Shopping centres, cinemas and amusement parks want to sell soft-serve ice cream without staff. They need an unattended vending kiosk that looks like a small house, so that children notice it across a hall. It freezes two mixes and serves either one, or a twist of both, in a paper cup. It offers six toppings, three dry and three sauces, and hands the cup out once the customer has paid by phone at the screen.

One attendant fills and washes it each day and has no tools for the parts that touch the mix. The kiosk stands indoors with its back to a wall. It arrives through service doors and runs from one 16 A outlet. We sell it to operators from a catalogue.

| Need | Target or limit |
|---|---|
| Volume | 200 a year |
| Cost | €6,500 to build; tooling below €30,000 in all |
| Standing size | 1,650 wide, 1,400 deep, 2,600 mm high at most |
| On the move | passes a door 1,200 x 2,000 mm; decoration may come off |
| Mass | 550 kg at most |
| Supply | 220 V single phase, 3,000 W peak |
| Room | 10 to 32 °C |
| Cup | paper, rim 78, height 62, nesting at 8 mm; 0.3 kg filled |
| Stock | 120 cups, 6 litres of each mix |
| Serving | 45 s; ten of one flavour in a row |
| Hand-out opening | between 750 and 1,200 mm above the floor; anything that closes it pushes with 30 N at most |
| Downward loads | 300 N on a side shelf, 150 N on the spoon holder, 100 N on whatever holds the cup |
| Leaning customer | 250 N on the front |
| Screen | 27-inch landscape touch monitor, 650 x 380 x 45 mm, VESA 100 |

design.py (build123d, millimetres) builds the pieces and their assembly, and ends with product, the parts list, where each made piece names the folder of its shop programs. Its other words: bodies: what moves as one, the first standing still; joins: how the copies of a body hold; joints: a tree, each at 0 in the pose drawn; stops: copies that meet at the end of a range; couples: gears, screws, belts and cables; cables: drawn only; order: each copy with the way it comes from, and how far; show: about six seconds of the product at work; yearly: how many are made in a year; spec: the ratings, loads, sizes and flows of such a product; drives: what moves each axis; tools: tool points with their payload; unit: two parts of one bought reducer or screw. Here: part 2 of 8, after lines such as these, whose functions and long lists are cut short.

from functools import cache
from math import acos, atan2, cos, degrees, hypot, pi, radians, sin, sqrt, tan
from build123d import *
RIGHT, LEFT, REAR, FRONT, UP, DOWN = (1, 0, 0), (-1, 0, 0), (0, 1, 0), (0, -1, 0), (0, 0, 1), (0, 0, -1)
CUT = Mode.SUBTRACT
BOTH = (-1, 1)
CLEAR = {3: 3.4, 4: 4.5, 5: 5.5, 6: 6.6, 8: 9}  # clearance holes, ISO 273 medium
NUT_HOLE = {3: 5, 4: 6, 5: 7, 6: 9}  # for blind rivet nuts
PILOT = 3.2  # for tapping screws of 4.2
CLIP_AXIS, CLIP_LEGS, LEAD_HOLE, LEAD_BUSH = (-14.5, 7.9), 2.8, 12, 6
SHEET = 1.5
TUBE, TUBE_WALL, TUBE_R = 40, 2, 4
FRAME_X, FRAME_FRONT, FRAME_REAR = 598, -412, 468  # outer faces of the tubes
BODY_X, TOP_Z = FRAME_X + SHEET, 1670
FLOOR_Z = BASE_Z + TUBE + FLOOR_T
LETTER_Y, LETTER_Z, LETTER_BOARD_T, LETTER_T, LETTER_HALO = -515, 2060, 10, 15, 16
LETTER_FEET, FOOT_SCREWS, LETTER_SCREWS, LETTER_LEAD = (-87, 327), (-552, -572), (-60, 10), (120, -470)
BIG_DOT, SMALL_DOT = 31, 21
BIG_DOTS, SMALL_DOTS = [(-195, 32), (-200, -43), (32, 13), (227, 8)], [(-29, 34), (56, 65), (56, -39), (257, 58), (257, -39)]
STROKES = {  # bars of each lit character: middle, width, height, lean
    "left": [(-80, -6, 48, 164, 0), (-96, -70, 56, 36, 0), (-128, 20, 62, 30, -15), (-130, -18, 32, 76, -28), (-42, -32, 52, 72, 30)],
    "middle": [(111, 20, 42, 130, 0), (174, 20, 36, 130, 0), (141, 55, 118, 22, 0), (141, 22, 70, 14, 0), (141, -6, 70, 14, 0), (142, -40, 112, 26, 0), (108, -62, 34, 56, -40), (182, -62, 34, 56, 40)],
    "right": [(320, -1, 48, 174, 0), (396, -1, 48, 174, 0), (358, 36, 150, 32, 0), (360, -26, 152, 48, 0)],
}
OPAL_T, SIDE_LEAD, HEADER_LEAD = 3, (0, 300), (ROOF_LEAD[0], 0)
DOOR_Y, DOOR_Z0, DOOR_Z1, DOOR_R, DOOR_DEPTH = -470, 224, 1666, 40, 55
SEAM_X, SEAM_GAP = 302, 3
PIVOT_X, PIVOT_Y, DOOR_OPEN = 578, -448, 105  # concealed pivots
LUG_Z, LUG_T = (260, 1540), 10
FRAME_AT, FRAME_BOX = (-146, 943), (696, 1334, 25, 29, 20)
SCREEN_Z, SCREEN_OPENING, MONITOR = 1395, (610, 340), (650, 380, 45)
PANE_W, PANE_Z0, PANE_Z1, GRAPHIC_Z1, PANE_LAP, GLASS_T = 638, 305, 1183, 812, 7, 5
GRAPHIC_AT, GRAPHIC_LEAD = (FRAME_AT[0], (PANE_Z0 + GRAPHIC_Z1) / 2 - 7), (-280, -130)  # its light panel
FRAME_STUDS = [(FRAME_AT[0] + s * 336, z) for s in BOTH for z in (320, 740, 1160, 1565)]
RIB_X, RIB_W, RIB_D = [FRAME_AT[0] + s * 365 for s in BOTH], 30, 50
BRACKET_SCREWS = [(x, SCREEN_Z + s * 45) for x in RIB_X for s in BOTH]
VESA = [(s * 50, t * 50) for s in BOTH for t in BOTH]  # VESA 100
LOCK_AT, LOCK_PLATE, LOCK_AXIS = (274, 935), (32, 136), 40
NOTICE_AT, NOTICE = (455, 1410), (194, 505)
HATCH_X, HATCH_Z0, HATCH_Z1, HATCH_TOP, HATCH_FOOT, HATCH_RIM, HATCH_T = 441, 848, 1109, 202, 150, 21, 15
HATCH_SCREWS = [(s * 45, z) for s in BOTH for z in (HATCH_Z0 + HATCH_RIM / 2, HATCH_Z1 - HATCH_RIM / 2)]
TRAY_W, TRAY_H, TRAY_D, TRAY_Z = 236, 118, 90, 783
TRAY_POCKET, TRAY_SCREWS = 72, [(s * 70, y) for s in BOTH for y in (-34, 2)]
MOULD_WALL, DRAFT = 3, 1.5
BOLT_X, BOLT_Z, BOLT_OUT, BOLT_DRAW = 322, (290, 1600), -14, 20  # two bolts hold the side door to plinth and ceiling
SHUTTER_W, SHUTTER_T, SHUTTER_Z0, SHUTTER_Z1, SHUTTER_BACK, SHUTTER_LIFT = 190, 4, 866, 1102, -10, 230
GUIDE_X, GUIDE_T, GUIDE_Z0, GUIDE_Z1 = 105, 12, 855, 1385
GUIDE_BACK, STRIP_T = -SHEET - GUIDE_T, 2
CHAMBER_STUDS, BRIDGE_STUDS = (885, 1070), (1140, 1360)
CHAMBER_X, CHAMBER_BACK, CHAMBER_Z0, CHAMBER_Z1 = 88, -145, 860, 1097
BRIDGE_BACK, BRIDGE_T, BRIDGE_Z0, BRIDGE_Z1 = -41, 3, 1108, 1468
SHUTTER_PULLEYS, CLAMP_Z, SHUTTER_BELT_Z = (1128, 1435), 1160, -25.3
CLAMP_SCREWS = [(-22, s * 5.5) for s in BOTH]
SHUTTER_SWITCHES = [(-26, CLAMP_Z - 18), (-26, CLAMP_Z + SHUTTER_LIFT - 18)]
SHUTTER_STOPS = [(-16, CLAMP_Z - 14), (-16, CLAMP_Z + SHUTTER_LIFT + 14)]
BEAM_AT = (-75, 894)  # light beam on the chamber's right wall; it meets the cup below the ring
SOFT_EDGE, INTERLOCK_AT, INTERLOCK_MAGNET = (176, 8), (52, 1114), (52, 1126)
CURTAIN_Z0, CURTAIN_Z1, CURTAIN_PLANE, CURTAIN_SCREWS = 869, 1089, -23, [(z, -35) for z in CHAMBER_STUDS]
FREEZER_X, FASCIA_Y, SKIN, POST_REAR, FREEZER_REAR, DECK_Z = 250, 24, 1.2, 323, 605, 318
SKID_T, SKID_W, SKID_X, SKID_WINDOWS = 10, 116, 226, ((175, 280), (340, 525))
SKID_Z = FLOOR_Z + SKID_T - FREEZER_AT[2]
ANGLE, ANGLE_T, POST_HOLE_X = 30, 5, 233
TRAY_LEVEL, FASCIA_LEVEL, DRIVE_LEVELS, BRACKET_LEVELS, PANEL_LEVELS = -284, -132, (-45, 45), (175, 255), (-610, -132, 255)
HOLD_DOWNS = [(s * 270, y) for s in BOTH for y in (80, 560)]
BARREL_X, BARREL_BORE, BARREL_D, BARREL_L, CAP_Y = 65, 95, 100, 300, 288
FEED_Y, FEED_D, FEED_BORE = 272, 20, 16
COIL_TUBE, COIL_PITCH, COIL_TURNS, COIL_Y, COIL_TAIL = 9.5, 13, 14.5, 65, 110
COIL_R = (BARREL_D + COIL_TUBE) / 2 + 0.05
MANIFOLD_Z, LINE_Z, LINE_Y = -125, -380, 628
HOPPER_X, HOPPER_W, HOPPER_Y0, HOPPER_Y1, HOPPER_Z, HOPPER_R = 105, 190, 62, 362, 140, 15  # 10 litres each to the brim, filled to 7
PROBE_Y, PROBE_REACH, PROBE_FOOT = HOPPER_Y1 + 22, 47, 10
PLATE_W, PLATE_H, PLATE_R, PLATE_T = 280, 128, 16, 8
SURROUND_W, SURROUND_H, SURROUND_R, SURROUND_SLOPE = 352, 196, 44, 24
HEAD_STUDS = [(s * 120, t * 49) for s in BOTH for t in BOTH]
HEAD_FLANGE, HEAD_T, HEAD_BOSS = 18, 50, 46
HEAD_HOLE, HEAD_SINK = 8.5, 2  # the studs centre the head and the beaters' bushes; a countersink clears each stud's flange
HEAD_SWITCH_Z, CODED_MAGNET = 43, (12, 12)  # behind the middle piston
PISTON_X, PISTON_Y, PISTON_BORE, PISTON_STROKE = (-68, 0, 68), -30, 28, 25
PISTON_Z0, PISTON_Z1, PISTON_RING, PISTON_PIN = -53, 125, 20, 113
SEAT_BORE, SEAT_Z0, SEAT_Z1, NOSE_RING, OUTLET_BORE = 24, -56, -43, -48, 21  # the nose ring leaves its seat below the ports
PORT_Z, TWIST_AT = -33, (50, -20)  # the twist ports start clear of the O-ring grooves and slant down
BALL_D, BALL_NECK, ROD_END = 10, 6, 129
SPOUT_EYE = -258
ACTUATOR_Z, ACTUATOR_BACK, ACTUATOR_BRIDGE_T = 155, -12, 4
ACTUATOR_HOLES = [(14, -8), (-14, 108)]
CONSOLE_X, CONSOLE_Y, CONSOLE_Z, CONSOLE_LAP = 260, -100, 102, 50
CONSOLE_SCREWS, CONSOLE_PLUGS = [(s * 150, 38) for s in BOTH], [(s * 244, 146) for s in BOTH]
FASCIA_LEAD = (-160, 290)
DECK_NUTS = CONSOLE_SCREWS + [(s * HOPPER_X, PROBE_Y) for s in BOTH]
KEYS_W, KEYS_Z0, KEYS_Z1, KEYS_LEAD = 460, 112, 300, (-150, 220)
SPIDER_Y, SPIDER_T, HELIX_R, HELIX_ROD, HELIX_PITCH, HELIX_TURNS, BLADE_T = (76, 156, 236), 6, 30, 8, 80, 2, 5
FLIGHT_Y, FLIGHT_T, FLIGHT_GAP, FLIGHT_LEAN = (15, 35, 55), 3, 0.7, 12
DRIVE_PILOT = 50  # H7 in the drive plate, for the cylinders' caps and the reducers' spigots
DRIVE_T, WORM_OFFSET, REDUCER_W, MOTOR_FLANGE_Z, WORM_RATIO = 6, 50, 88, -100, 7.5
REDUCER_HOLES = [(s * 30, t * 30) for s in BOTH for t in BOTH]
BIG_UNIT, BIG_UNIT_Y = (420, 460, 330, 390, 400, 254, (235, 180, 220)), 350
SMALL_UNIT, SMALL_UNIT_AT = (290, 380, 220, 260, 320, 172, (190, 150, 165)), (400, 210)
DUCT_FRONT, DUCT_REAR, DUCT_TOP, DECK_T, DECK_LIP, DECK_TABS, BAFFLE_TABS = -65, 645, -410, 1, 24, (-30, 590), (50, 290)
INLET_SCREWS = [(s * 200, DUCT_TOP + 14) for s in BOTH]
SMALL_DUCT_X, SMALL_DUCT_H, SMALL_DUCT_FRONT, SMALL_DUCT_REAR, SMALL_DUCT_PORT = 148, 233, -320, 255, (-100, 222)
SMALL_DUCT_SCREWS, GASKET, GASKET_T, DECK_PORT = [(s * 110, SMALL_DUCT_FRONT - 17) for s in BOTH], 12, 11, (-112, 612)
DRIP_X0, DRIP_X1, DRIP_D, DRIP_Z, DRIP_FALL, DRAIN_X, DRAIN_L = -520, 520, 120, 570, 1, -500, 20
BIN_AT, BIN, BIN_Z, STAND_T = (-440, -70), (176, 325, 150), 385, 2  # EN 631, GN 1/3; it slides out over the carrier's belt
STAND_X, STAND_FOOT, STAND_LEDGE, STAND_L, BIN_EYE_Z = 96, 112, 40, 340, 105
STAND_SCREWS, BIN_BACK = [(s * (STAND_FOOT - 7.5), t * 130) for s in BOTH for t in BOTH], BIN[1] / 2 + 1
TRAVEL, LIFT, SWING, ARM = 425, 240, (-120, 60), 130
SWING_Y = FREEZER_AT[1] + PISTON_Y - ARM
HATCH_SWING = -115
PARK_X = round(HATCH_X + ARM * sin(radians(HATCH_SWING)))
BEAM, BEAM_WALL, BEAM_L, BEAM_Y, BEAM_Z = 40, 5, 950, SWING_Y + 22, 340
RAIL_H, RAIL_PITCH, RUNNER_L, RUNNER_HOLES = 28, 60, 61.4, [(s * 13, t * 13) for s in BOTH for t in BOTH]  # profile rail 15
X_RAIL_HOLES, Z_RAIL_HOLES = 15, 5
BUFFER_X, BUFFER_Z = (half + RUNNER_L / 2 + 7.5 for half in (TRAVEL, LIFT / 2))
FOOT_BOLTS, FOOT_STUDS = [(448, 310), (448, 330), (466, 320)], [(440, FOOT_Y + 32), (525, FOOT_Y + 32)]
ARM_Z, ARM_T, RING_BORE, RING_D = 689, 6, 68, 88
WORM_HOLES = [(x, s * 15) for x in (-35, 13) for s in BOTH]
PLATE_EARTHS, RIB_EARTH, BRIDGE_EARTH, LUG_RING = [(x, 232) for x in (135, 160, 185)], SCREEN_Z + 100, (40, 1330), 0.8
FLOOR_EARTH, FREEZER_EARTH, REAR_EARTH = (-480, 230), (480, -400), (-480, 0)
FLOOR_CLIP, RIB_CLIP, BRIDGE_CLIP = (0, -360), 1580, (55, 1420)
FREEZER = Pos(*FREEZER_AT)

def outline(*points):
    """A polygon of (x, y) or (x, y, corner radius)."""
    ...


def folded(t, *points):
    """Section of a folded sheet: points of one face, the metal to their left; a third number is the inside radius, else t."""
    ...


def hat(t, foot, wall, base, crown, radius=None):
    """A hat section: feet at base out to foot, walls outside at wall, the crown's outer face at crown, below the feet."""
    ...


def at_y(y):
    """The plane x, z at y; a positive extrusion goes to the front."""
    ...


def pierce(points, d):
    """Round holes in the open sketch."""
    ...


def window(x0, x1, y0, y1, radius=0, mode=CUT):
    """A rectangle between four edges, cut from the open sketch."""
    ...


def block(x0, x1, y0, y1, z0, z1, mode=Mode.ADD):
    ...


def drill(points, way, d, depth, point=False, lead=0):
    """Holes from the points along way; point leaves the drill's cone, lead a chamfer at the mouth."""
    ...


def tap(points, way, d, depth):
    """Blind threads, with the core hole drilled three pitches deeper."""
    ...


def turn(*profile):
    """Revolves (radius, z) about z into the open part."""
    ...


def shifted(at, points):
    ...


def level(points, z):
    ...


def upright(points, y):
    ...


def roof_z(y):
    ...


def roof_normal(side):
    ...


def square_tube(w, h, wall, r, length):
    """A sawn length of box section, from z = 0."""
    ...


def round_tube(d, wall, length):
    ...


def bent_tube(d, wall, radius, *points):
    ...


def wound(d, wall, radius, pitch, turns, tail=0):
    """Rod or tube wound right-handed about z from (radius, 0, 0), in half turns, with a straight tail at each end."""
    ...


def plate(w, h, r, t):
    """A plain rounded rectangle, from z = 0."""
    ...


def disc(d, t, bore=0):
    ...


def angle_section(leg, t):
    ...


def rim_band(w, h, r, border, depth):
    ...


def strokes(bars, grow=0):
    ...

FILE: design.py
def make_letter_board():
    with BuildPart() as board:
        with BuildSketch():
            window(-200, 400, -45, 35, mode=Mode.ADD)
            for bars in STROKES.values():
                strokes(bars, LETTER_HALO)
            for dots, r in ((BIG_DOTS, BIG_DOT), (SMALL_DOTS, SMALL_DOT)):
                with Locations(*dots):
                    Circle(r + LETTER_HALO)
            pierce([(x, y) for x in LETTER_FEET for y in LETTER_SCREWS], 4)
        extrude(amount=LETTER_BOARD_T)
    return board.part


def character(which):
    with BuildPart() as letter:
        with BuildSketch():
            strokes(STROKES[which])
        extrude(amount=LETTER_T)
    return letter.part


def make_left_character():
    return character("left")


def make_middle_character():
    return character("middle")


def make_right_character():
    return character("right")


@cache
def make_big_dot():
    return disc(2 * BIG_DOT, LETTER_T)


@cache
def make_small_dot():
    return disc(2 * SMALL_DOT, LETTER_T)


@cache
def make_letter_foot():
    t, toe = 3, FOOT_SCREWS[1] - 10
    with BuildPart() as foot:
        with BuildSketch(Plane.YZ):
            add(folded(t, (toe, roof_z(toe)), (LETTER_Y + t, roof_z(LETTER_Y + t)), (LETTER_Y + t, LETTER_Z + 25)))
        extrude(amount=13, both=True)
        drill([(0, y, roof_z(y)) for y in FOOT_SCREWS], roof_normal(-1), CLEAR[4], t)
        drill([(0, LETTER_Y, LETTER_Z + z) for z in LETTER_SCREWS], REAR, CLEAR[4], t)
    return foot.part


# ---------------------------------------------------------------- Doors

def door_skin(side):
    """The bare skin of the left (-1) or right (1) door, with its rounded outer corner and its flange at the seam."""
    edge = SEAM_X + side * SEAM_GAP / 2
    path = [(side * BODY_X, DOOR_R), (side * BODY_X, 0, DOOR_R - SHEET), (edge, 0), (edge, DOOR_DEPTH)]
    with BuildPart() as skin:
        with BuildSketch(Plane((0, DOOR_Z0, 0), RIGHT, REAR)):
            add(folded(SHEET, *path[::-side]))
        extrude(amount=DOOR_Z1 - DOOR_Z0)
    return skin.part


def make_main_door():
    x = FRAME_AT[0]
    with BuildPart() as door:
        add(door_skin(-1))
        with BuildSketch() as cuts:
            window(x - MONITOR[0] / 2 - 1, x + MONITOR[0] / 2 + 1, SCREEN_Z - MONITOR[1] / 2 - 1, SCREEN_Z + MONITOR[1] / 2 + 1, 3, Mode.ADD)
            window(x - PANE_W / 2, x + PANE_W / 2, GRAPHIC_Z1 - 10, PANE_Z1, 3, Mode.ADD)
            with Locations(LOCK_AT):
                RectangleRounded(LOCK_PLATE[0] - 8, LOCK_PLATE[1] - 12, 2)
            with Locations(*FRAME_STUDS):
                Circle(CLEAR[5] / 2)
            with Locations(*shifted(GRAPHIC_AT, [GRAPHIC_LEAD])):
                Circle(LEAD_HOLE / 2)
        extrude(amount=-SHEET, mode=CUT)
    return door.part


def hatch_shape(inset, radius):
    top, foot = HATCH_TOP / 2 - inset, HATCH_FOOT / 2 - inset
    return outline((-foot, HATCH_Z0 + inset, radius), (foot, HATCH_Z0 + inset, radius), (top, HATCH_Z1 - inset, radius), (-top, HATCH_Z1 - inset, radius))


def make_side_door():
    with BuildPart() as door:
        add(door_skin(1))
        with BuildSketch():
            with Locations((HATCH_X, 0)):
                add(hatch_shape(HATCH_RIM - 1, 9))
            with Locations(*shifted((HATCH_X, 0), HATCH_SCREWS), *shifted((HATCH_X, TRAY_Z), TRAY_SCREWS)):
                Circle(CLEAR[4] / 2)
        extrude(amount=-SHEET, mode=CUT)
    return door.part


def door_cap(length, bolt=None):
    """Closes a door's end: x from the hinge side, y inward from the outer face."""
    with BuildPart() as cap:
        with BuildSketch():
            add(outline((SHEET, DOOR_R), (SHEET, SHEET, DOOR_R - SHEET), (length - SHEET, SHEET, SHEET), (length - SHEET, DOOR_DEPTH), (90, DOOR_DEPTH), (60, DOOR_R)))
            if bolt:
                pierce([bolt], 9)
        extrude(amount=SHEET)
    return cap.part


@cache
def make_main_door_cap():
    return door_cap(BODY_X + SEAM_X - SEAM_GAP / 2)


@cache
def make_side_door_cap():
    return door_cap(BODY_X - SEAM_X - SEAM_GAP / 2, (BODY_X - BOLT_X, -BOLT_OUT))


@cache
def make_door_lug():  # origin on the pivot, x toward the door's middle
    x, y = PIVOT_X - FRAME_X, DOOR_Y + SHEET - PIVOT_Y
    with BuildPart() as lug:
        with BuildSketch():
            add(outline((x, y + DOOR_R - SHEET), (x, y, DOOR_R - SHEET), (30, y), (30, 0, 5), (12, y + DOOR_R - SHEET, 5)))
            pierce([(0, 0)], 12)
        extrude(amount=LUG_T)
    return lug.part


@cache
def make_frame_lug():  # a gooseneck round the door's edge, which it stops when open
    x, y, turned = PIVOT_X - FRAME_X, DOOR_Y + DOOR_R - PIVOT_Y, radians(-DOOR_OPEN)
    stop = x * sin(turned) + y * cos(turned)
    side, front = PIVOT_X - FRAME_X + TUBE, FRAME_FRONT - PIVOT_Y
    with BuildPart() as lug:
        with BuildSketch():
            add(outline((0, -10), (48, -10, 12), (48, front + 34, 6), (side, front + 34), (side, front + 5), (32, front - 4, 4), (32, stop, 3), (21, stop), (0, 10)))
            Circle(10)
            pierce([(0, 0)], 8)
        extrude(amount=LUG_T)
    return lug.part


@cache
def make_door_rib():
    start = DOOR_Z0 + SHEET
    with BuildPart() as rib:
        add(square_tube(RIB_W, RIB_D, TUBE_WALL, 3, DOOR_Z1 - SHEET - start))
        drill([(0, RIB_D / 2, z - start) for x, z in [*BRACKET_SCREWS[2:], (0, RIB_EARTH)]], FRONT, NUT_HOLE[4], TUBE_WALL)
        drill([(0, RIB_D / 2, RIB_CLIP - start)], FRONT, NUT_HOLE[5], TUBE_WALL)
    return rib.part


def make_door_frame():
    w, h, r, border, depth = FRAME_BOX
    with BuildPart() as face:
        with BuildSketch():
            RectangleRounded(w, h, r)
            with Locations((0, SCREEN_Z - FRAME_AT[1])):
                RectangleRounded(*SCREEN_OPENING, 2, mode=CUT)
            window(-PANE_W / 2, PANE_W / 2, PANE_Z0 - FRAME_AT[1], PANE_Z1 - FRAME_AT[1], 3)
        extrude(amount=SHEET)
    return face.part


@cache
def make_door_frame_band():
    return rim_band(*FRAME_BOX)


def make_graphic_panel():
    return plate(PANE_W + 2 * PANE_LAP, GRAPHIC_Z1 - PANE_Z0 + PANE_LAP, 3, OPAL_T)


MONITOR_BACK = FRAME_BOX[4] - SHEET - MONITOR[2]


def make_screen_bracket():
    t, ribs = 2, -SHEET - RIB_D
    wall, foot = RIB_X[1] - FRAME_AT[0] - RIB_W / 2 - 4, RIB_X[1] - FRAME_AT[0] + RIB_W / 2
    with BuildPart() as bracket:
        with BuildSketch(Plane((0, 0, 0), RIGHT, REAR)):
            add(hat(t, foot, wall, t - ribs, -MONITOR_BACK))
        extrude(amount=65, both=True)
        drill(level(VESA, MONITOR_BACK), DOWN, CLEAR[4], t)
        drill(level(shifted((-FRAME_AT[0], -SCREEN_Z), BRACKET_SCREWS), ribs), DOWN, CLEAR[5], t)
    return bracket.part


def make_instruction_panel():
    return plate(*NOTICE, 10, OPAL_T)


def hatch_ring(inset):
    """The surround's outside, or at inset its hollow."""
    height = HATCH_T - inset
    with BuildPart() as ring:
        with BuildSketch():
            add(hatch_shape(inset, 26 - inset))
        extrude(amount=height, taper=DRAFT)
        with BuildSketch(Plane.XY.offset(height)):
            add(hatch_shape(HATCH_RIM - inset - 0.4, 8 + inset))
        extrude(amount=-height, taper=DRAFT, mode=CUT)
        fillet(ring.faces().sort_by(Axis.Z)[-1].edges(), max(3.5 - inset, 1))
    return ring.part


def screw_bosses(points, height):
    """Cored for tapping screws, from the door's face up to a wall, which they meet in a fillet."""
    draft = height * tan(radians(0.6))
    root, core = 3.8 + 2 * draft, PILOT / 2 + 0.1
    with BuildPart(mode=Mode.PRIVATE) as boss:
        turn((core, 0), (3.8, 0), (root, height, 0.8), (root + 1, height), (root + 1, height + 1), (0, height + 1), (0, height), (core - draft, height, 0.8))
    with Locations(*level(points, 0)):
        add(boss.part)


def make_hatch_surround():
    outside, hollow = hatch_ring(0), hatch_ring(MOULD_WALL)
    with BuildPart() as surround:
        add(outside)
        add(hollow, mode=CUT)
        screw_bosses(HATCH_SCREWS, HATCH_T - MOULD_WALL)
    return surround.part


def tray_hood(inset):
    w, h, depth = TRAY_W / 2 - inset, TRAY_H / 2 - inset, TRAY_D - inset
    lean = depth * tan(radians(DRAFT))
    with BuildPart() as hood:
        with BuildSketch(Plane((0, -h, 0), RIGHT, REAR)):
            add(outline((-w, 0), (lean - w, -depth, 26 - inset), (w - lean, -depth, 26 - inset), (w, 0)))
        extrude(amount=2 * h)
        for s in BOTH:
            split(bisect_by=Plane((0, s * h, 0), z_dir=(0, s * depth, lean)), keep=Keep.BOTTOM)
        fillet([e for e in hood.edges() if abs(e.center().Y) > h - lean - 1e-3 and e.center().Z > 1], 4.5 - inset)
    return hood.part


def tray_pocket(out):
    w, h = TRAY_W / 2 - 18 + out, TRAY_H / 2 - 15 + out
    with BuildPart() as pocket:
        with BuildSketch(Plane.XY.offset(TRAY_D)):
            add(outline((-w, -h, 5 + out), (w, -h, 5 + out), (w, 12 + out, 34 + out), (-w, 12 + out, 34 + out)))
        extrude(amount=-TRAY_POCKET - out, taper=DRAFT)
        fillet(pocket.faces().sort_by(Axis.Z)[0].edges(), 1.5 + out)
    return pocket.part


def make_spoon_tray():  # a hood over a pocket that the spoons lie in
    outside, pocket, wall = tray_hood(0), tray_pocket(0), tray_pocket(MOULD_WALL)
    hollow = tray_hood(MOULD_WALL) - wall
    hollow = fillet([e for e in hollow.edges() if e.bounding_box().min.Z > TRAY_D - 15 and wall.distance_to(e @ 0.5) < 1e-3], 1)
    with BuildPart() as tray:
        add(outside)
        add(pocket, mode=CUT)
        fillet([e for e in tray.edges() if e.bounding_box().min.Z > TRAY_D - 15 and pocket.distance_to(e @ 0.5) < 1e-3], 3)
        add(hollow, mode=CUT)
        screw_bosses(TRAY_SCREWS, TRAY_D - TRAY_POCKET - MOULD_WALL)
    return tray.part


# ---------------------------------------------------------------- Hatch

def make_shutter():
    w, (x, z) = SHUTTER_W / 2, INTERLOCK_MAGNET
    tab = lambda x0, x1, top, r: [(x1, SHUTTER_Z1, r), (x1, top, 4), (x0, top, 4), (x0, SHUTTER_Z1, r)]
    with BuildPart() as shutter:
        with BuildSketch():
            add(outline((-w, SHUTTER_Z0, 3), (w, SHUTTER_Z0, 3), (w, SHUTTER_Z1, 3), *tab(x - 14, x + 14, z + 10, 8), *tab(-35, 5, CLAMP_Z + 14, 8), (-w, SHUTTER_Z1, 3)))
            pierce(shifted((0, CLAMP_Z), CLAMP_SCREWS), CLEAR[3])
        extrude(amount=SHUTTER_T)
    return shutter.part


GUIDE_SECTION = [(8, STRIP_T), (8, GUIDE_T), (-16, GUIDE_T), (-16, -SHEET - SHUTTER_BACK + 0.3), (SHUTTER_W / 2 - GUIDE_X + 0.5, -SHEET - SHUTTER_BACK + 0.3),
                 (SHUTTER_W / 2 - GUIDE_X + 0.5, -SHEET - SHUTTER_BACK - SHUTTER_T - 0.3), (-16, -SHEET - SHUTTER_BACK - SHUTTER_T - 0.3), (-16, STRIP_T)]


@cache
def make_stud_strip():  # carries a guide's clinch studs, so that no weld marks the door's face
    with BuildPart() as strip:
        with BuildSketch():
            window(-8, 8, GUIDE_Z0, GUIDE_Z1, 2, Mode.ADD)
            pierce([(0, z) for z in CHAMBER_STUDS + BRIDGE_STUDS], 5)
        extrude(amount=STRIP_T)
    return strip.part


def guide(side):
    with BuildPart() as strip:
        with BuildSketch():
            add(outline(*[(side * x, y) for x, y in GUIDE_SECTION]))
        extrude(amount=GUIDE_Z1 - GUIDE_Z0)
        drill([(0, 0, z - GUIDE_Z0) for z in CHAMBER_STUDS + BRIDGE_STUDS], REAR, CLEAR[5], GUIDE_T)
    return strip.part


def make_left_guide():
    return guide(-1)


def make_right_guide():
    return guide(1)


def hatch_hat(t, back, z0, z1, studs):
    """A hat section that stands on both guides."""
    with BuildPart() as part:
        with BuildSketch(Plane((0, z1, 0), RIGHT, FRONT)):
            add(hat(t, GUIDE_X + 9, CHAMBER_X, GUIDE_BACK, back))
        extrude(amount=z1 - z0)
        drill([(s * GUIDE_X, z, GUIDE_BACK) for s in BOTH for z in studs], DOWN, CLEAR[5], t)
    return part.part


ARM_SLOT = DOOR_Y - SWING_Y - tan(radians(HATCH_SWING + 90)) * (HATCH_X - CHAMBER_X - PARK_X)  # where the arm crosses the chamber's wall


def make_chamber():
    with BuildPart() as chamber:
        add(hatch_hat(SKIN, CHAMBER_BACK, CHAMBER_Z0, CHAMBER_Z1, CHAMBER_STUDS))
        block(-CHAMBER_X - 1, -CHAMBER_X + 3, CHAMBER_Z0, ARM_Z + ARM_T + LIFT + 6, ARM_SLOT - 16, ARM_SLOT + 16, CUT)
        drill([(CHAMBER_X, BEAM_AT[1], BEAM_AT[0])], LEFT, 3.4, SKIN)
        drill([(CHAMBER_X, BEAM_AT[1] + 18, BEAM_AT[0])], LEFT, 8, SKIN)
        block(-CHAMBER_X - 1, CHAMBER_X + 1, CURTAIN_Z0, CURTAIN_Z1, CURTAIN_PLANE - 2, CURTAIN_PLANE + 2, CUT)  # the light curtain looks through both walls
        drill([(CHAMBER_X, *at) for at in CURTAIN_SCREWS], LEFT, CLEAR[3], 2 * CHAMBER_X)
    return chamber.part


def chamber_end(keyhole):
    """x across, y inward from the door's face."""
    w, cup = CHAMBER_X - SKIN, (0, SWING_Y + ARM * cos(radians(HATCH_SWING)) - DOOR_Y)
    with BuildPart() as end:
        with BuildSketch():
            add(outline((-w, 2 - GUIDE_BACK), (w, 2 - GUIDE_BACK), (w, -CHAMBER_BACK - SKIN, SKIN), (-w, -CHAMBER_BACK - SKIN, SKIN)))
            if keyhole:
                pierce([cup], RING_D + 6)
                with Locations(Pos(*cup) * Rot(0, 0, HATCH_SWING + 270) * Pos(ARM / 2, 0)):
                    Rectangle(ARM, 28, mode=CUT)
        extrude(amount=SKIN)
    return end.part


def make_chamber_floor():  # the cup comes up through it
    return chamber_end(True)


def make_chamber_top():
    return chamber_end(False)


def make_shutter_bridge():
    low, high = SHUTTER_PULLEYS
    with BuildPart() as bridge:
        add(hatch_hat(BRIDGE_T, BRIDGE_BACK, BRIDGE_Z0, BRIDGE_Z1, BRIDGE_STUDS))
        with BuildSketch(Plane.XY.offset(BRIDGE_BACK)):
            with Locations((0, high)):
                Circle(7)
            with Locations(*shifted((0, high), WORM_HOLES)):
                Circle(CLEAR[4] / 2)
            with Locations((0, low)):  # the idler slides to tighten the belt
                SlotCenterToCenter(8, CLEAR[5], rotation=90)
            with Locations(*SHUTTER_SWITCHES, INTERLOCK_AT, *SHUTTER_STOPS):
                Circle(1.5)
            with Locations(BRIDGE_EARTH):
                Circle(2)
            with Locations(BRIDGE_CLIP):
                Circle(CLEAR[5] / 2)
        extrude(amount=BRIDGE_T, mode=CUT)
    return bridge.part


def make_shutter_clamp():  # the belt's left run is pushed in sideways, onto ten GT2 teeth
    back, face, floor, top = -30 / pi - 1.2, -30 / pi + 0.3, 11.9, 19
    with BuildPart() as clamp:
        with BuildSketch():
            window(-30, -3, -10, 10, 2, Mode.ADD)
            pierce(CLAMP_SCREWS, 2.3)
        extrude(amount=top)
        with BuildSketch(Plane.XZ):
            add(outline((back, floor), (face, floor), (face, top - 0.7), (face + 0.4, top), (back - 0.4, top), (back, top - 0.7)))
        extrude(amount=10, both=True, mode=CUT)
        with BuildSketch(Plane.XY.offset(floor)):
            with Locations((face, 0)):
                with GridLocations(1, 2, 1, 10):
                    Rectangle(1.3, 0.8)
        extrude(amount=top - floor - 0.7)
    return clamp.part


# ---------------------------------------------------------------- Freezer

@cache
def make_skid():  # x about its own middle
    with BuildPart() as skid:
        with BuildSketch():
            window(-SKID_W / 2, SKID_W / 2, FASCIA_Y + SKIN, FREEZER_REAR, 2, Mode.ADD)
            pierce([(x - SKID_X, y) for x, y in HOLD_DOWNS if x > 0], CLEAR[6])
            pierce([(BIG_UNIT[3] / 2 - SKID_X, BIG_UNIT_Y + s * BIG_UNIT[4] / 2) for s in BOTH], 8)
            for y0, y1 in SKID_WINDOWS:
                window(-35, 35, y0, y1, 10)
        extrude(amount=SKID_T)
    return skid.part


@cache
def make_freezer_post():  # both legs are drilled alike, so it serves all four corners
    levels, edge = sorted({TRAY_LEVEL, *DRIVE_LEVELS, *BRACKET_LEVELS, *PANEL_LEVELS}), FREEZER_X - POST_HOLE_X
    with BuildPart() as post:
        with BuildSketch():
            add(angle_section(ANGLE, ANGLE_T))
        extrude(amount=DECK_Z - SKID_Z)
        drill([(edge, 0, z - SKID_Z) for z in levels], REAR, 5, ANGLE_T)
        drill([(0, edge, z - SKID_Z) for z in levels], RIGHT, 5, ANGLE_T)
    return post.part


BARREL_AXES = [(s * BARREL_X, 0) for s in BOTH]


@cache
def make_bulkhead():
    with BuildPart() as bulkhead:
        with BuildSketch():
            Rectangle(2 * (FREEZER_X - ANGLE_T), 136)
            pierce(BARREL_AXES, BARREL_D + 0.3)
        extrude(amount=3)
    return bulkhead.part


HEAD_SWITCH_SCREW, HEAD_SWITCH_THREAD = HEAD_SWITCH_Z + 13, 4  # blind from behind, so that the sealing face stays whole


def make_front_plate():
    with BuildPart() as front:
        with BuildSketch():
            RectangleRounded(PLATE_W, PLATE_H, PLATE_R)
            pierce(BARREL_AXES, BARREL_D + 0.3)
        extrude(amount=PLATE_T)
        tap([(0, HEAD_SWITCH_SCREW, 0)], UP, 3, HEAD_SWITCH_THREAD)
    return front.part


@cache
def make_cylinder():  # laid along y, its feed hole comes to the top
    with BuildPart() as cylinder:
        add(round_tube(BARREL_D, (BARREL_D - BARREL_BORE) / 2, BARREL_L))
        drill([(0, -BARREL_D / 2, FEED_Y)], REAR, FEED_D + 0.2, 8)
    return cylinder.part


CAP_L, PILOT_R = POST_REAR + DRIVE_T / 2 - CAP_Y, DRIVE_PILOT / 2 - 0.02
CAP_PROFILE = [(11.9, 0), (46.9, 0), (47.4, 0.5), (47.4, BARREL_L - CAP_Y), (PILOT_R, BARREL_L - CAP_Y, 0.8), (PILOT_R, CAP_L - 0.5), (PILOT_R - 0.5, CAP_L), (12, CAP_L), (11.5, CAP_L - 0.5), (11.5, 0.4)]
LEAK_HOLE = (0, PILOT_R, 27)


@cache
def make_cylinder_cap():  # the bell seal runs on its face, a bush 20 x 23 lies in it; both caps are welded with the drive plate on their pilots
    with BuildPart() as cap:
        turn(*CAP_PROFILE)
        drill([LEAK_HOLE], FRONT, 6, 16)  # a leak drips out ahead of the reducer
    return cap.part


@cache
def make_feed_tube():
    return round_tube(FEED_D, (FEED_D - FEED_BORE) / 2, HOPPER_Z + SKIN - BARREL_BORE / 2)


@cache
def make_evaporator_coil():
    return wound(COIL_TUBE, 0.8, COIL_R, COIL_PITCH, COIL_TURNS, COIL_TAIL)


COIL_ENDS = (COIL_Y, COIL_Y + COIL_PITCH * COIL_TURNS)
UNIT_PORT_X, UNIT_PORT_Y, MANIFOLD_X = BIG_UNIT[0] / 2 - 13, BIG_UNIT_Y + BIG_UNIT[1] / 2, 135
SUCTION_PATH = [(MANIFOLD_X - 10, COIL_ENDS[1], MANIFOLD_Z), (UNIT_PORT_X, COIL_ENDS[1], MANIFOLD_Z), (UNIT_PORT_X, COIL_ENDS[1], LINE_Z),
                (UNIT_PORT_X, LINE_Y, LINE_Z), (UNIT_PORT_X, LINE_Y, SKID_Z + 140), (UNIT_PORT_X, UNIT_PORT_Y - 10, SKID_Z + 140)]
LIQUID_PATH = [(10 - MANIFOLD_X, COIL_ENDS[0], MANIFOLD_Z), (-UNIT_PORT_X, COIL_ENDS[0], MANIFOLD_Z), (-UNIT_PORT_X, COIL_ENDS[0], LINE_Z),
               (-UNIT_PORT_X, LINE_Y, LINE_Z), (-UNIT_PORT_X, LINE_Y, SKID_Z + 80), (-UNIT_PORT_X, UNIT_PORT_Y - 10, SKID_Z + 80)]
SUCTION_TUBE, LIQUID_TUBE, HOPPER_TUBE = (12, 1.2, 30), (8, 0.75, 24), (8, 0.8, 18)  # diameter, wall, bend radius
LAGGING_D, FOAM_X = 30, 160
COIL_X, COIL_LEVELS, COIL_TURNS_Y = HOPPER_X + (HOPPER_W + HOPPER_TUBE[0]) / 2, [HOPPER_Z - HOPPER_TUBE[0] / 2 + 55 * k for k in range(3)], (90, 240, 350)
WALL_RUN = [(COIL_TURNS_Y[j], COIL_LEVELS[k]) for j, k in ((2, 2), (0, 2), (0, 1), (1, 1), (1, 0))]  # the upper pass lies just under the mix's level, so the cooled mix sinks and turns over
HOPPER_COIL_PATH = [(240, *WALL_RUN[0]), *[(COIL_X, *at) for at in WALL_RUN], *[(-COIL_X, *at) for at in WALL_RUN[::-1]], *[(x, COIL_TURNS_Y[2], COIL_LEVELS[0]) for x in (-COIL_X, 240)]]


def make_suction_line():
    return bent_tube(*SUCTION_TUBE, *SUCTION_PATH)


def make_liquid_line():
    return bent_tube(*LIQUID_TUBE, *LIQUID_PATH)


def make_hopper_coil():
    return bent_tube(*HOPPER_TUBE, *HOPPER_COIL_PATH)


def hopper(side):
    w = HOPPER_W / 2
    with BuildPart() as tank:
        with BuildSketch(at_y(HOPPER_Y1 - SKIN)):
            add(folded(SKIN, (-w, DECK_Z), (-w, HOPPER_Z, HOPPER_R), (w, HOPPER_Z, HOPPER_R), (w, DECK_Z)))
        extrude(amount=HOPPER_Y1 - HOPPER_Y0 - 2 * SKIN)
        drill([(side * (BARREL_X - HOPPER_X), FEED_Y, HOPPER_Z)], UP, FEED_D + 0.2, SKIN)
    return tank.part


def make_left_hopper():
    return hopper(-1)


def make_right_hopper():
    return hopper(1)


@cache
def make_hopper_end():
    w, r = HOPPER_W / 2, HOPPER_R + SKIN
    with BuildPart() as end:
        with BuildSketch():
            add(outline((-w, DECK_Z), (-w, HOPPER_Z, r), (w, HOPPER_Z, r), (w, DECK_Z)))
        extrude(amount=SKIN)
    return end.part


def make_top_deck():
    w = HOPPER_W / 2 - SKIN
    with BuildPart() as deck:
        with BuildSketch():
            window(-FREEZER_X, FREEZER_X, FASCIA_Y + SKIN, HOPPER_Y1 + 38, 2, Mode.ADD)
            for s in BOTH:
                window(s * HOPPER_X - w, s * HOPPER_X + w, HOPPER_Y0 + SKIN, HOPPER_Y1 - SKIN, 2)
            pierce(DECK_NUTS, NUT_HOLE[4])
        extrude(amount=2)
    return deck.part


@cache
def make_hopper_lid():  # its turned-up sides are its handles
    w = HOPPER_W / 2 + 6
    with BuildPart() as lid:
        with BuildSketch(Plane.XZ):
            add(folded(SKIN, (-w, 18), (-w, 0), (w, 0), (w, 18)))
        extrude(amount=(HOPPER_Y1 - HOPPER_Y0) / 2 + 6, both=True)
        block(-8, 8, PROBE_Y - PROBE_REACH - 6 - (HOPPER_Y0 + HOPPER_Y1) / 2, HOPPER_Y1, 0, SKIN, CUT)  # open to the rear, so it lifts past the probe
    return lid.part


AIR_TUBE_PROFILE = [(5, -25), (7.4, -25), (7.9, -24.5), (7.9, 0), (10, 0), (10, 139.5), (9.5, 140), (5, 140)]


@cache
def make_air_tube():  # mix enters by the side hole, air from the top
    with BuildPart() as tube:
        turn(*AIR_TUBE_PROFILE)
        drill([(0, -10, 8)], REAR, 4, 8)
    return tube.part


def post_holes(levels):
    return [(s * POST_HOLE_X, z) for s in BOTH for z in levels]


def make_fascia():
    with BuildPart() as fascia:
        with BuildSketch():
            window(-FREEZER_X - SKIN, FREEZER_X + SKIN, -350, DECK_Z, 2, Mode.ADD)
            RectangleRounded(PLATE_W + 6, PLATE_H + 6, PLATE_R, mode=CUT)
            pierce(post_holes((TRAY_LEVEL, FASCIA_LEVEL, *BRACKET_LEVELS)), CLEAR[5])
            pierce([FASCIA_LEAD], 40)  # leads of the console
            pierce([(0, SPOUT_EYE)], CLEAR[3])
            pierce([(0, SPOUT_EYE + 18)], 8)
        extrude(amount=SKIN)
    return fascia.part


def surround_form(inset, z0):
    """The drawn shape that the head's surround is pressed to, or with an inset the room under it."""
    rise, shrink = FASCIA_Y - 2, inset * tan(atan2(FASCIA_Y - 2, SURROUND_SLOPE) / 2)
    slope = SURROUND_SLOPE / rise
    with BuildPart() as form:
        for z in (z0, rise - inset):
            grow = (rise - inset - z) * slope - shrink - SURROUND_SLOPE
            with BuildSketch(Plane.XY.offset(z)):
                RectangleRounded(SURROUND_W + 2 * grow, SURROUND_H + 2 * grow, SURROUND_R + grow)
        loft(ruled=True)
        fillet(form.faces().sort_by(Axis.Z)[-1].edges(), 5 - inset)
    return form.part


def make_head_surround():
    with BuildPart() as surround:
        add(surround_form(0, 0))
        add(surround_form(1, -1), mode=CUT)
        with BuildSketch():
            RectangleRounded(PLATE_W + 0.6, PLATE_H + 0.6, PLATE_R)
        extrude(amount=FASCIA_Y, mode=CUT)
    return surround.part


SIDE_SCREWS = [(y, z) for y in (FASCIA_Y + SKIN + FREEZER_X - POST_HOLE_X, POST_REAR - FREEZER_X + POST_HOLE_X) for z in PANEL_LEVELS]
SIDE_PORTS = [(COIL_TURNS_Y[2], COIL_LEVELS[0]), (COIL_TURNS_Y[2], COIL_LEVELS[2]), (240, HOPPER_Z - 4), (520, -200)]  # two for pipes, two for leads
DUCT_FLOOR, BAFFLE_Y = SKID_Z - SKID_T + 1, BIG_UNIT_Y - BIG_UNIT[1] / 2

@cache
def make_freezer_side():  # x along the depth, y up; its foot is a wall of the condenser's duct
    front = FASCIA_Y + SKIN
    with BuildPart() as side:
        with BuildSketch():
            add(outline((DUCT_FRONT, DUCT_FLOOR, 2), (FASCIA_Y, DUCT_FLOOR, 2), (FASCIA_Y, SKID_Z + 1), (DUCT_REAR, SKID_Z + 1, 2), (DUCT_REAR, DUCT_TOP + 8, 2), (FREEZER_REAR, DUCT_TOP + 8, 2),
                        (FREEZER_REAR, DECK_Z, 2), (front, DECK_Z, 2), (front, DUCT_TOP + 8, 2), (DUCT_FRONT, DUCT_TOP + 8, 2)))
            pierce(SIDE_SCREWS, CLEAR[5])
            pierce(SIDE_PORTS, 40)
            pierce([FREEZER_EARTH], 4)
            for y in DECK_TABS:
                window(y - 10.5, y + 10.5, DUCT_TOP - DECK_T - 0.25, DUCT_TOP + 0.25)
            for z in BAFFLE_TABS:
                window(BAFFLE_Y - DECK_T - 0.25, BAFFLE_Y + 0.25, SKID_Z + z - 10.5, SKID_Z + z + 10.5)
        extrude(amount=SKIN)
    return side.part


@cache
def make_machine_deck():  # roofs the condenser's duct and keeps drips off the unit
    z0, z1 = DUCT_TOP - DECK_T, DUCT_TOP
    with BuildPart() as deck:
        with BuildSketch(Plane.YZ):
            add(folded(DECK_T, (DUCT_REAR, DUCT_TOP), (DUCT_FRONT + DECK_T, DUCT_TOP), (DUCT_FRONT + DECK_T, DUCT_TOP + DECK_LIP)))
        extrude(amount=FREEZER_X, both=True)
        for y in DECK_TABS:
            block(-FREEZER_X - SKIN, FREEZER_X + SKIN, y - 10, y + 10, z0, z1)
        for s in BOTH:
            for y, way in ((FASCIA_Y + SKIN, 1), (POST_REAR, -1)):  # round the posts
                block(s * FREEZER_X, s * (FREEZER_X - ANGLE - 0.3), y - way * 0.3, y + way * ANGLE_T, z0, z1, CUT)
                block(s * FREEZER_X, s * (FREEZER_X - ANGLE_T - 0.3), y, y + way * (ANGLE + 0.3), z0, z1, CUT)
            block(s * FREEZER_X, s * (UNIT_PORT_X - 19), LINE_Y - 19, DUCT_REAR, z0, z1, CUT)  # pipes
        drill(upright(INLET_SCREWS, DUCT_FRONT), REAR, NUT_HOLE[4], DECK_T)
        drill(level([DECK_PORT], z0), UP, 40, DECK_T)
    return deck.part


def coil_face(unit, inset):
    """The face of a unit's condenser, x across and y up from its feet."""
    w, h = unit[0] / 2 - 40 - inset, unit[2] - inset
    return outline((-w, 20 + inset, 2), (w, 20 + inset, 2), (w, h, 2), (-w, h, 2))


def baffle(unit, half, high, t, tabs=()):
    """Parts the cold end of a duct from the warm one."""
    with BuildPart() as wall:
        with BuildSketch():
            add(outline((-half, 0), (half, 0), (half, high, SHEET), (-half, high, SHEET)))
            for z in tabs:
                window(-FREEZER_X - SKIN, FREEZER_X + SKIN, z - 10, z + 10, mode=Mode.ADD)
            add(coil_face(unit, GASKET), mode=CUT)
        extrude(amount=t)
    return wall.part


def coil_gasket(unit):  # the condenser squeezes it to 8
    with BuildPart() as strip:
        with BuildSketch():
            add(coil_face(unit, 0))
            add(coil_face(unit, GASKET), mode=CUT)
        extrude(amount=-GASKET_T)
    return strip.part


@cache
def make_freezer_baffle():  # its tabs stand in slots of both sides
    return baffle(BIG_UNIT, FREEZER_X - 0.5, DUCT_TOP - DECK_T - SKID_Z, DECK_T, BAFFLE_TABS)


@cache
def make_inlet_panel():  # comes off for brushing the condenser
    with BuildPart() as panel:
        with BuildSketch():
            window(-FREEZER_X - SKIN, FREEZER_X + SKIN, DUCT_FLOOR, DUCT_TOP + DECK_LIP, 2, Mode.ADD)
            pierce(INLET_SCREWS, CLEAR[5])
        extrude(amount=SHEET)
    return panel.part


@cache
def make_duct():  # over the hopper unit
    with BuildPart() as duct:
        with BuildSketch(at_y(SMALL_DUCT_REAR)):
            add(folded(SHEET, (SMALL_DUCT_X, 0), (SMALL_DUCT_X, SMALL_DUCT_H), (-SMALL_DUCT_X, SMALL_DUCT_H), (-SMALL_DUCT_X, 0)))
        extrude(amount=SMALL_DUCT_REAR - SMALL_DUCT_FRONT)
        drill(level([SMALL_DUCT_PORT], SMALL_DUCT_H), DOWN, 40, SHEET)
    return duct.part


@cache
def make_duct_front():
    with BuildPart() as front:
        with BuildSketch(Plane.YZ):
            add(folded(SHEET, (SMALL_DUCT_FRONT - 30, 0), (SMALL_DUCT_FRONT, 0), (SMALL_DUCT_FRONT, SMALL_DUCT_H)))
        extrude(amount=SMALL_DUCT_X, both=True)
        drill(level(SMALL_DUCT_SCREWS, 0), UP, CLEAR[6], SHEET)
    return front.part


@cache
def make_duct_baffle():
    return baffle(SMALL_UNIT, SMALL_DUCT_X - SHEET, SMALL_DUCT_H - SHEET, SHEET)


CONSOLE_TOP = DECK_Z + 2 + SKIN


def make_console():
    with BuildPart() as console:
        with BuildSketch(Plane.YZ):
            add(folded(SKIN, (CONSOLE_LAP, CONSOLE_TOP), (CONSOLE_Y, CONSOLE_TOP, 3), (CONSOLE_Y, CONSOLE_Z, 3), (FASCIA_Y, CONSOLE_Z)))
        extrude(amount=CONSOLE_X - SKIN, both=True)
        with BuildSketch(Plane.XY.offset(CONSOLE_Z)):  # the pistons pass, and come forward with the head until it is off its studs
            with Locations(*[(x, PISTON_Y + 35) for x in PISTON_X]):
                SlotCenterToCenter(120, 42, rotation=90)
        extrude(amount=SKIN, mode=CUT)
        drill(level(CONSOLE_SCREWS, CONSOLE_TOP), DOWN, CLEAR[4], SKIN)
        drill(upright(CONSOLE_PLUGS, CONSOLE_Y), REAR, 12, SKIN)
        drill(upright([KEYS_LEAD], CONSOLE_Y), REAR, 20, SKIN)
    return console.part


@cache
def make_console_end():
    with BuildPart() as end:
        with BuildSketch():
            add(outline((FASCIA_Y, CONSOLE_TOP), (CONSOLE_Y, CONSOLE_TOP, 3 + SKIN), (CONSOLE_Y, CONSOLE_Z, 3 + SKIN), (FASCIA_Y, CONSOLE_Z)))
        extrude(amount=SKIN)
    return end.part


def make_actuator_bridge():
    t = ACTUATOR_BRIDGE_T
    with BuildPart() as bridge:
        with BuildSketch(Plane.XY.offset(ACTUATOR_Z - 20)):
            add(hat(t, FREEZER_X - 4, 212, FASCIA_Y, ACTUATOR_BACK))
        extrude(amount=140)
        drill([(x + dx, ACTUATOR_BACK, ACTUATOR_Z + z) for x in PISTON_X for dx, z in ACTUATOR_HOLES], REAR, 4, t)
        drill(upright(post_holes(BRACKET_LEVELS), FASCIA_Y), FRONT, CLEAR[6], t)
    return bridge.part


def make_drive_plate(bores=DRIVE_PILOT):
    with BuildPart() as drive:
        with BuildSketch():
            RectangleRounded(2 * FREEZER_X - 4, 120, 6)
            pierce(BARREL_AXES, bores)
            pierce([p for axis in BARREL_AXES for p in shifted(axis, REDUCER_HOLES)], CLEAR[8])
            pierce(post_holes(DRIVE_LEVELS), CLEAR[6])
        extrude(amount=DRIVE_T)
    return drive.part


FLATS_Y, SHAFT_END, FLATS_AF = POST_REAR + DRIVE_T - 1, 365, 17
FLATS_PLAY, SEAL_GROOVE = 0.4, (CAP_Y - 16, CAP_Y - 10, 18)  # the drive end floats in the reducer's hub
SEAL_SQUEEZE = 1.5  # the bell seal is so much longer than its room
SHAFT_PROFILE = [(0, -8), (5.45, -8), (5.95, -7.5), (5.95, 1.3), (10.5, 1.3), (11, 1.8), (11, CAP_Y - 6), (9.97, CAP_Y - 5), (9.97, CAP_Y + 24), (9.75, CAP_Y + 25),
                 (9.75, SHAFT_END - 1), (8.75, SHAFT_END), (0, SHAFT_END)]


@cache
def make_beater_shaft():
    with BuildPart() as shaft:
        turn(*SHAFT_PROFILE)
        with Locations((0, 0, SEAL_GROOVE[0])):
            add(disc(24, SEAL_GROOVE[1] - SEAL_GROOVE[0], SEAL_GROOVE[2]), mode=CUT)
        with BuildSketch(Plane.XY.offset(FLATS_Y)):
            Circle(12)
            Rectangle(30, FLATS_AF - FLATS_PLAY, mode=CUT)
        extrude(amount=SHAFT_END - FLATS_Y, mode=CUT)
    return shaft.part


BLADE_ROOT, BLADE_RAKE, BLADE_HEEL, BLADE_BEVEL, BLADE_PLAY, BLADE_SWING = Vector(4.5, 38.5), 50, -3, 4.5, 0.3, 8
BLADE_OUT, BLADE_LEAD = (Vector(0, 1).rotate(Axis.Z, BLADE_RAKE + a) for a in (0, 90))
BLADE_LAND = BLADE_ROOT + BLADE_LEAD * (BLADE_BEVEL - BLADE_T / 2)
BLADE_EDGE = sqrt((BARREL_BORE / 2 - 0.05) ** 2 - BLADE_LAND.dot(BLADE_LEAD) ** 2) - BLADE_LAND.dot(BLADE_OUT)  # from the root to the wall
BLADE_ENDS = (SPIDER_Y[0] - 7.5, CAP_Y - 4)


@cache
def make_spider():  # each arm has a forked seat that a scraper hinges in
    seat = lambda along, side: tuple(BLADE_ROOT + BLADE_OUT * along + BLADE_LEAD * side * (BLADE_T / 2 + BLADE_PLAY + along * tan(radians(BLADE_SWING))))[:2]
    arm = outline((-9, 0), (16, 0), (16, 43, 2), (5, 46.2, 0.5), seat(4, -1), seat(0, -1), seat(0, 1), seat(7, 1), (-9, 36, 2))
    with BuildPart() as spider:
        with BuildSketch():
            Circle(HELIX_R - HELIX_ROD / 2 - 0.05)
            with PolarLocations(0, 2):
                add(arm)
            pierce([(0, 0)], 22.2)
        extrude(amount=SPIDER_T / 2, both=True)
    return spider.part


@cache
def make_flight():  # half a turn of the screw that presses the product into the head
    with BuildPart() as flight:
        with BuildSketch():
            Circle(BARREL_BORE / 2 - FLIGHT_GAP)
            pierce([(-0.3, 0)], 23.2)  # it stands aslant on the shaft
            window(-BARREL_BORE, 0.5, -BARREL_BORE, BARREL_BORE)
        extrude(amount=FLIGHT_T / 2, both=True)
    return flight.part


@cache
def make_beater_helix():
    return wound(HELIX_ROD, 0, HELIX_R, HELIX_PITCH, HELIX_TURNS)


@cache
def make_scraper():  # x along the barrel, y outward, +z leads; it is raked forward, so the product swings its edge onto the wall
    back = -BLADE_T / 2
    with BuildPart() as blade:
        with BuildSketch():
            window(*BLADE_ENDS, BLADE_HEEL, BLADE_EDGE, 1, Mode.ADD)
            for y in SPIDER_Y:
                window(y - SPIDER_T / 2 - BLADE_PLAY, y + SPIDER_T / 2 + BLADE_PLAY, 2 * BLADE_HEEL, 0)
        extrude(amount=BLADE_T / 2, both=True)
        with BuildSketch(Plane.YZ):
            add(outline((BLADE_EDGE - BLADE_BEVEL, back), (BLADE_EDGE, back), (BLADE_EDGE, back + BLADE_BEVEL)))
        extrude(amount=CAP_Y, mode=CUT)
    return blade.part


HEAD_RING, HEAD_CORD = 101, 4
MAGNET_POCKET = (CODED_MAGNET[0] + 0.1, CODED_MAGNET[1] + 0.3)  # the magnet is potted flush in food-grade epoxy
TWIST_PORTS = [(Vector(s * TWIST_AT[0], 0, TWIST_AT[1]), Vector(-s * TWIST_AT[0], PISTON_Y, PORT_Z - TWIST_AT[1])) for s in BOTH]  # mouth, and the way to the middle bore


def make_head():
    w, h = PLATE_W - 4, PLATE_H - 2
    with BuildPart() as head:
        with BuildSketch(at_y(0)):
            RectangleRounded(w, h, PLATE_R)
        extrude(amount=HEAD_FLANGE)
        drill(upright(HEAD_STUDS, 0), FRONT, HEAD_HOLE, HEAD_FLANGE, lead=HEAD_SINK)
        with BuildSketch(at_y(-HEAD_FLANGE)):
            with Locations(*[(x, 0) for x in PISTON_X]):
                RectangleRounded(HEAD_BOSS, h, 3)
        extrude(amount=HEAD_T - HEAD_FLANGE)
        with BuildSketch(at_y(-HEAD_FLANGE)):  # web round the twist ports
            Rectangle(2 * PISTON_X[2], h)
        extrude(amount=14)
        with BuildSketch(at_y(0)):  # grooves of the O-rings
            with Locations(*BARREL_AXES):
                Circle((HEAD_RING + HEAD_CORD) / 2 + 2.7)
                Circle((HEAD_RING + HEAD_CORD) / 2 - 2.7, mode=CUT)
        extrude(amount=0.8 * HEAD_CORD, mode=CUT)
        bores = [(x, PISTON_Y) for x in PISTON_X]
        drill(level(bores, h / 2), DOWN, PISTON_BORE, h / 2 - SEAT_Z1, lead=1)
        drill(level(bores, SEAT_Z1), DOWN, SEAT_BORE, SEAT_Z1 - SEAT_Z0, lead=1)
        drill(level(bores, SEAT_Z0), DOWN, OUTLET_BORE, h / 2 + SEAT_Z0)
        drill(upright(BARREL_AXES, 0), FRONT, 14, 9)
        drill([(0, 0, HEAD_SWITCH_Z)], FRONT, *MAGNET_POCKET)
        drill([(s * PISTON_X[2], 0, PORT_Z) for s in BOTH], FRONT, 16, -PISTON_Y - 5, point=True)
        for mouth, way in TWIST_PORTS:
            drill([mouth - way.normalized() * 12], way, 12, way.length + 6, point=True)
    return head.part


PISTON_R, NOSE_R, NOSE_Z, PISTON_CORD = PISTON_BORE / 2 - 0.1, SEAT_BORE / 2 - 0.1, SEAT_Z1 + 1.5, 3
PISTON_GROOVES = [(z, d - 1.7 * PISTON_CORD) for z, d in ((NOSE_RING, SEAT_BORE), (PISTON_RING, PISTON_BORE))]  # the rings are squeezed 15 %
PISTON_PROFILE = [(0, PISTON_Z0), (NOSE_R - 0.8, PISTON_Z0), (NOSE_R, PISTON_Z0 + 0.8), (NOSE_R, NOSE_Z), (PISTON_R - 0.5, NOSE_Z), (PISTON_R, NOSE_Z + 0.5),
                  (PISTON_R, 72), (18.5, 72), (19, 72.5), (19, 86.5), (18.5, 87), (10, 87), (10, PISTON_Z1 - 0.5), (9.5, PISTON_Z1), (0, PISTON_Z1)]


@cache
def make_piston():  # the twist piston parts the two flavours by its close fit, without a moulded H seal
    with BuildPart() as piston:
        turn(*PISTON_PROFILE)
        for z, d in PISTON_GROOVES:
            with Locations((0, 0, z - 2)):
                add(disc(PISTON_BORE, 4, d), mode=CUT)
        drill([(0, -10, PISTON_PIN)], REAR, BALL_D + 0.2, 20)  # a keyhole from front to rear: it slides off the actuator's ball with the head
        block(-BALL_NECK / 2 - 0.25, BALL_NECK / 2 + 0.25, -10, 10, PISTON_PIN, PISTON_Z1, CUT)
    return piston.part


SPOUT_R = OUTLET_BORE / 2 - 0.1
SPOUT_PROFILE = [(8, -10), (SPOUT_R - 0.5, -10), (SPOUT_R, -9.5), (SPOUT_R, 0), (NOSE_R, 0), (NOSE_R, 2), (8, 2)]


@cache
def make_spout():  # drops in ahead of the piston, and the ice cream presses it onto its shoulder
    with BuildPart() as spout:
        turn(*SPOUT_PROFILE)
    return spout.part


DRIP_SECTION = [(-DRIP_D, 32), (-DRIP_D, 0, 4), (0, 0, 4), (0, 66)]


def make_drip_tray():  # it hangs with a fall toward its drain
    with BuildPart() as tray:
        with BuildSketch(Plane.YZ.offset(DRIP_X0)):
            add(folded(SKIN, *DRIP_SECTION))
        extrude(amount=DRIP_X1 - DRIP_X0)
        drill([(DRIP.inverse() * FREEZER * Pos(x, FASCIA_Y, z)).position for x, z in post_holes([TRAY_LEVEL])], FRONT, CLEAR[6], SKIN)
        drill([(DRAIN_X, -25, 0)], UP, FEED_D + 0.2, SKIN)
    return tray.part


@cache
def make_drip_tray_end():
    with BuildPart() as end:
        with BuildSketch():
            add(outline(*[(*p[:2], p[2] + SKIN) if len(p) > 2 else p for p in DRIP_SECTION]))
        extrude(amount=SKIN)
    return end.part


@cache
def make_drain():
    return round_tube(FEED_D, (FEED_D - FEED_BORE) / 2, DRAIN_L)


@cache
def make_bin_stand():  # one of two; the carrier's cables pass between them
    top = BIN_Z - FLOOR_Z
    with BuildPart() as stand:
        with BuildSketch(at_y(STAND_L / 2)):
            add(folded(STAND_T, (STAND_FOOT, STAND_T), (STAND_X, STAND_T), (STAND_X, top), (STAND_LEDGE, top)))
        extrude(amount=STAND_L)
        drill([(x, y, 0) for x, y in STAND_SCREWS if x > 0], UP, CLEAR[5], STAND_T)
    return stand.part


@cache
def make_bin_guide():  # sets the pan's rim under the drain
    w = BIN[0] / 2 + 1
    with BuildPart() as guide:
        with BuildSketch():
            add(folded(STAND_T, (-w, BIN_BACK - 90), (-w, BIN_BACK), (w, BIN_BACK), (w, BIN_BACK - 90)))
        extrude(amount=BIN[2] + 2)
        drill([(0, BIN_BACK, BIN_EYE_Z)], REAR, CLEAR[3], STAND_T)
        drill([(0, BIN_BACK, BIN_EYE_Z - 20)], REAR, LEAD_HOLE, STAND_T)
    return guide.part


# ---------------------------------------------------------------- Cup carrier

def belt_radius(pitch, teeth):
    return pitch * teeth / (2 * pi)


def rail_holes(count):
    return [(k - (count - 1) / 2) * RAIL_PITCH for k in range(count)]


def make_beam():  # lies along z, the rail on +y, the feet on +x
    with BuildPart() as beam:
        add(square_tube(BEAM, BEAM, BEAM_WALL, BEAM_WALL + 0.5, BEAM_L).moved(Pos(0, 0, -BEAM_L / 2)))
        drill([(0, BEAM / 2, x) for x in (*rail_holes(X_RAIL_HOLES), -BUFFER_X, BUFFER_X)], FRONT, 4, BEAM_WALL)
        drill([(BEAM / 2, z - BEAM_Z + BEAM / 2, s * x) for s in BOTH for x, z in FOOT_BOLTS], LEFT, 5, BEAM_WALL)
    return beam.part
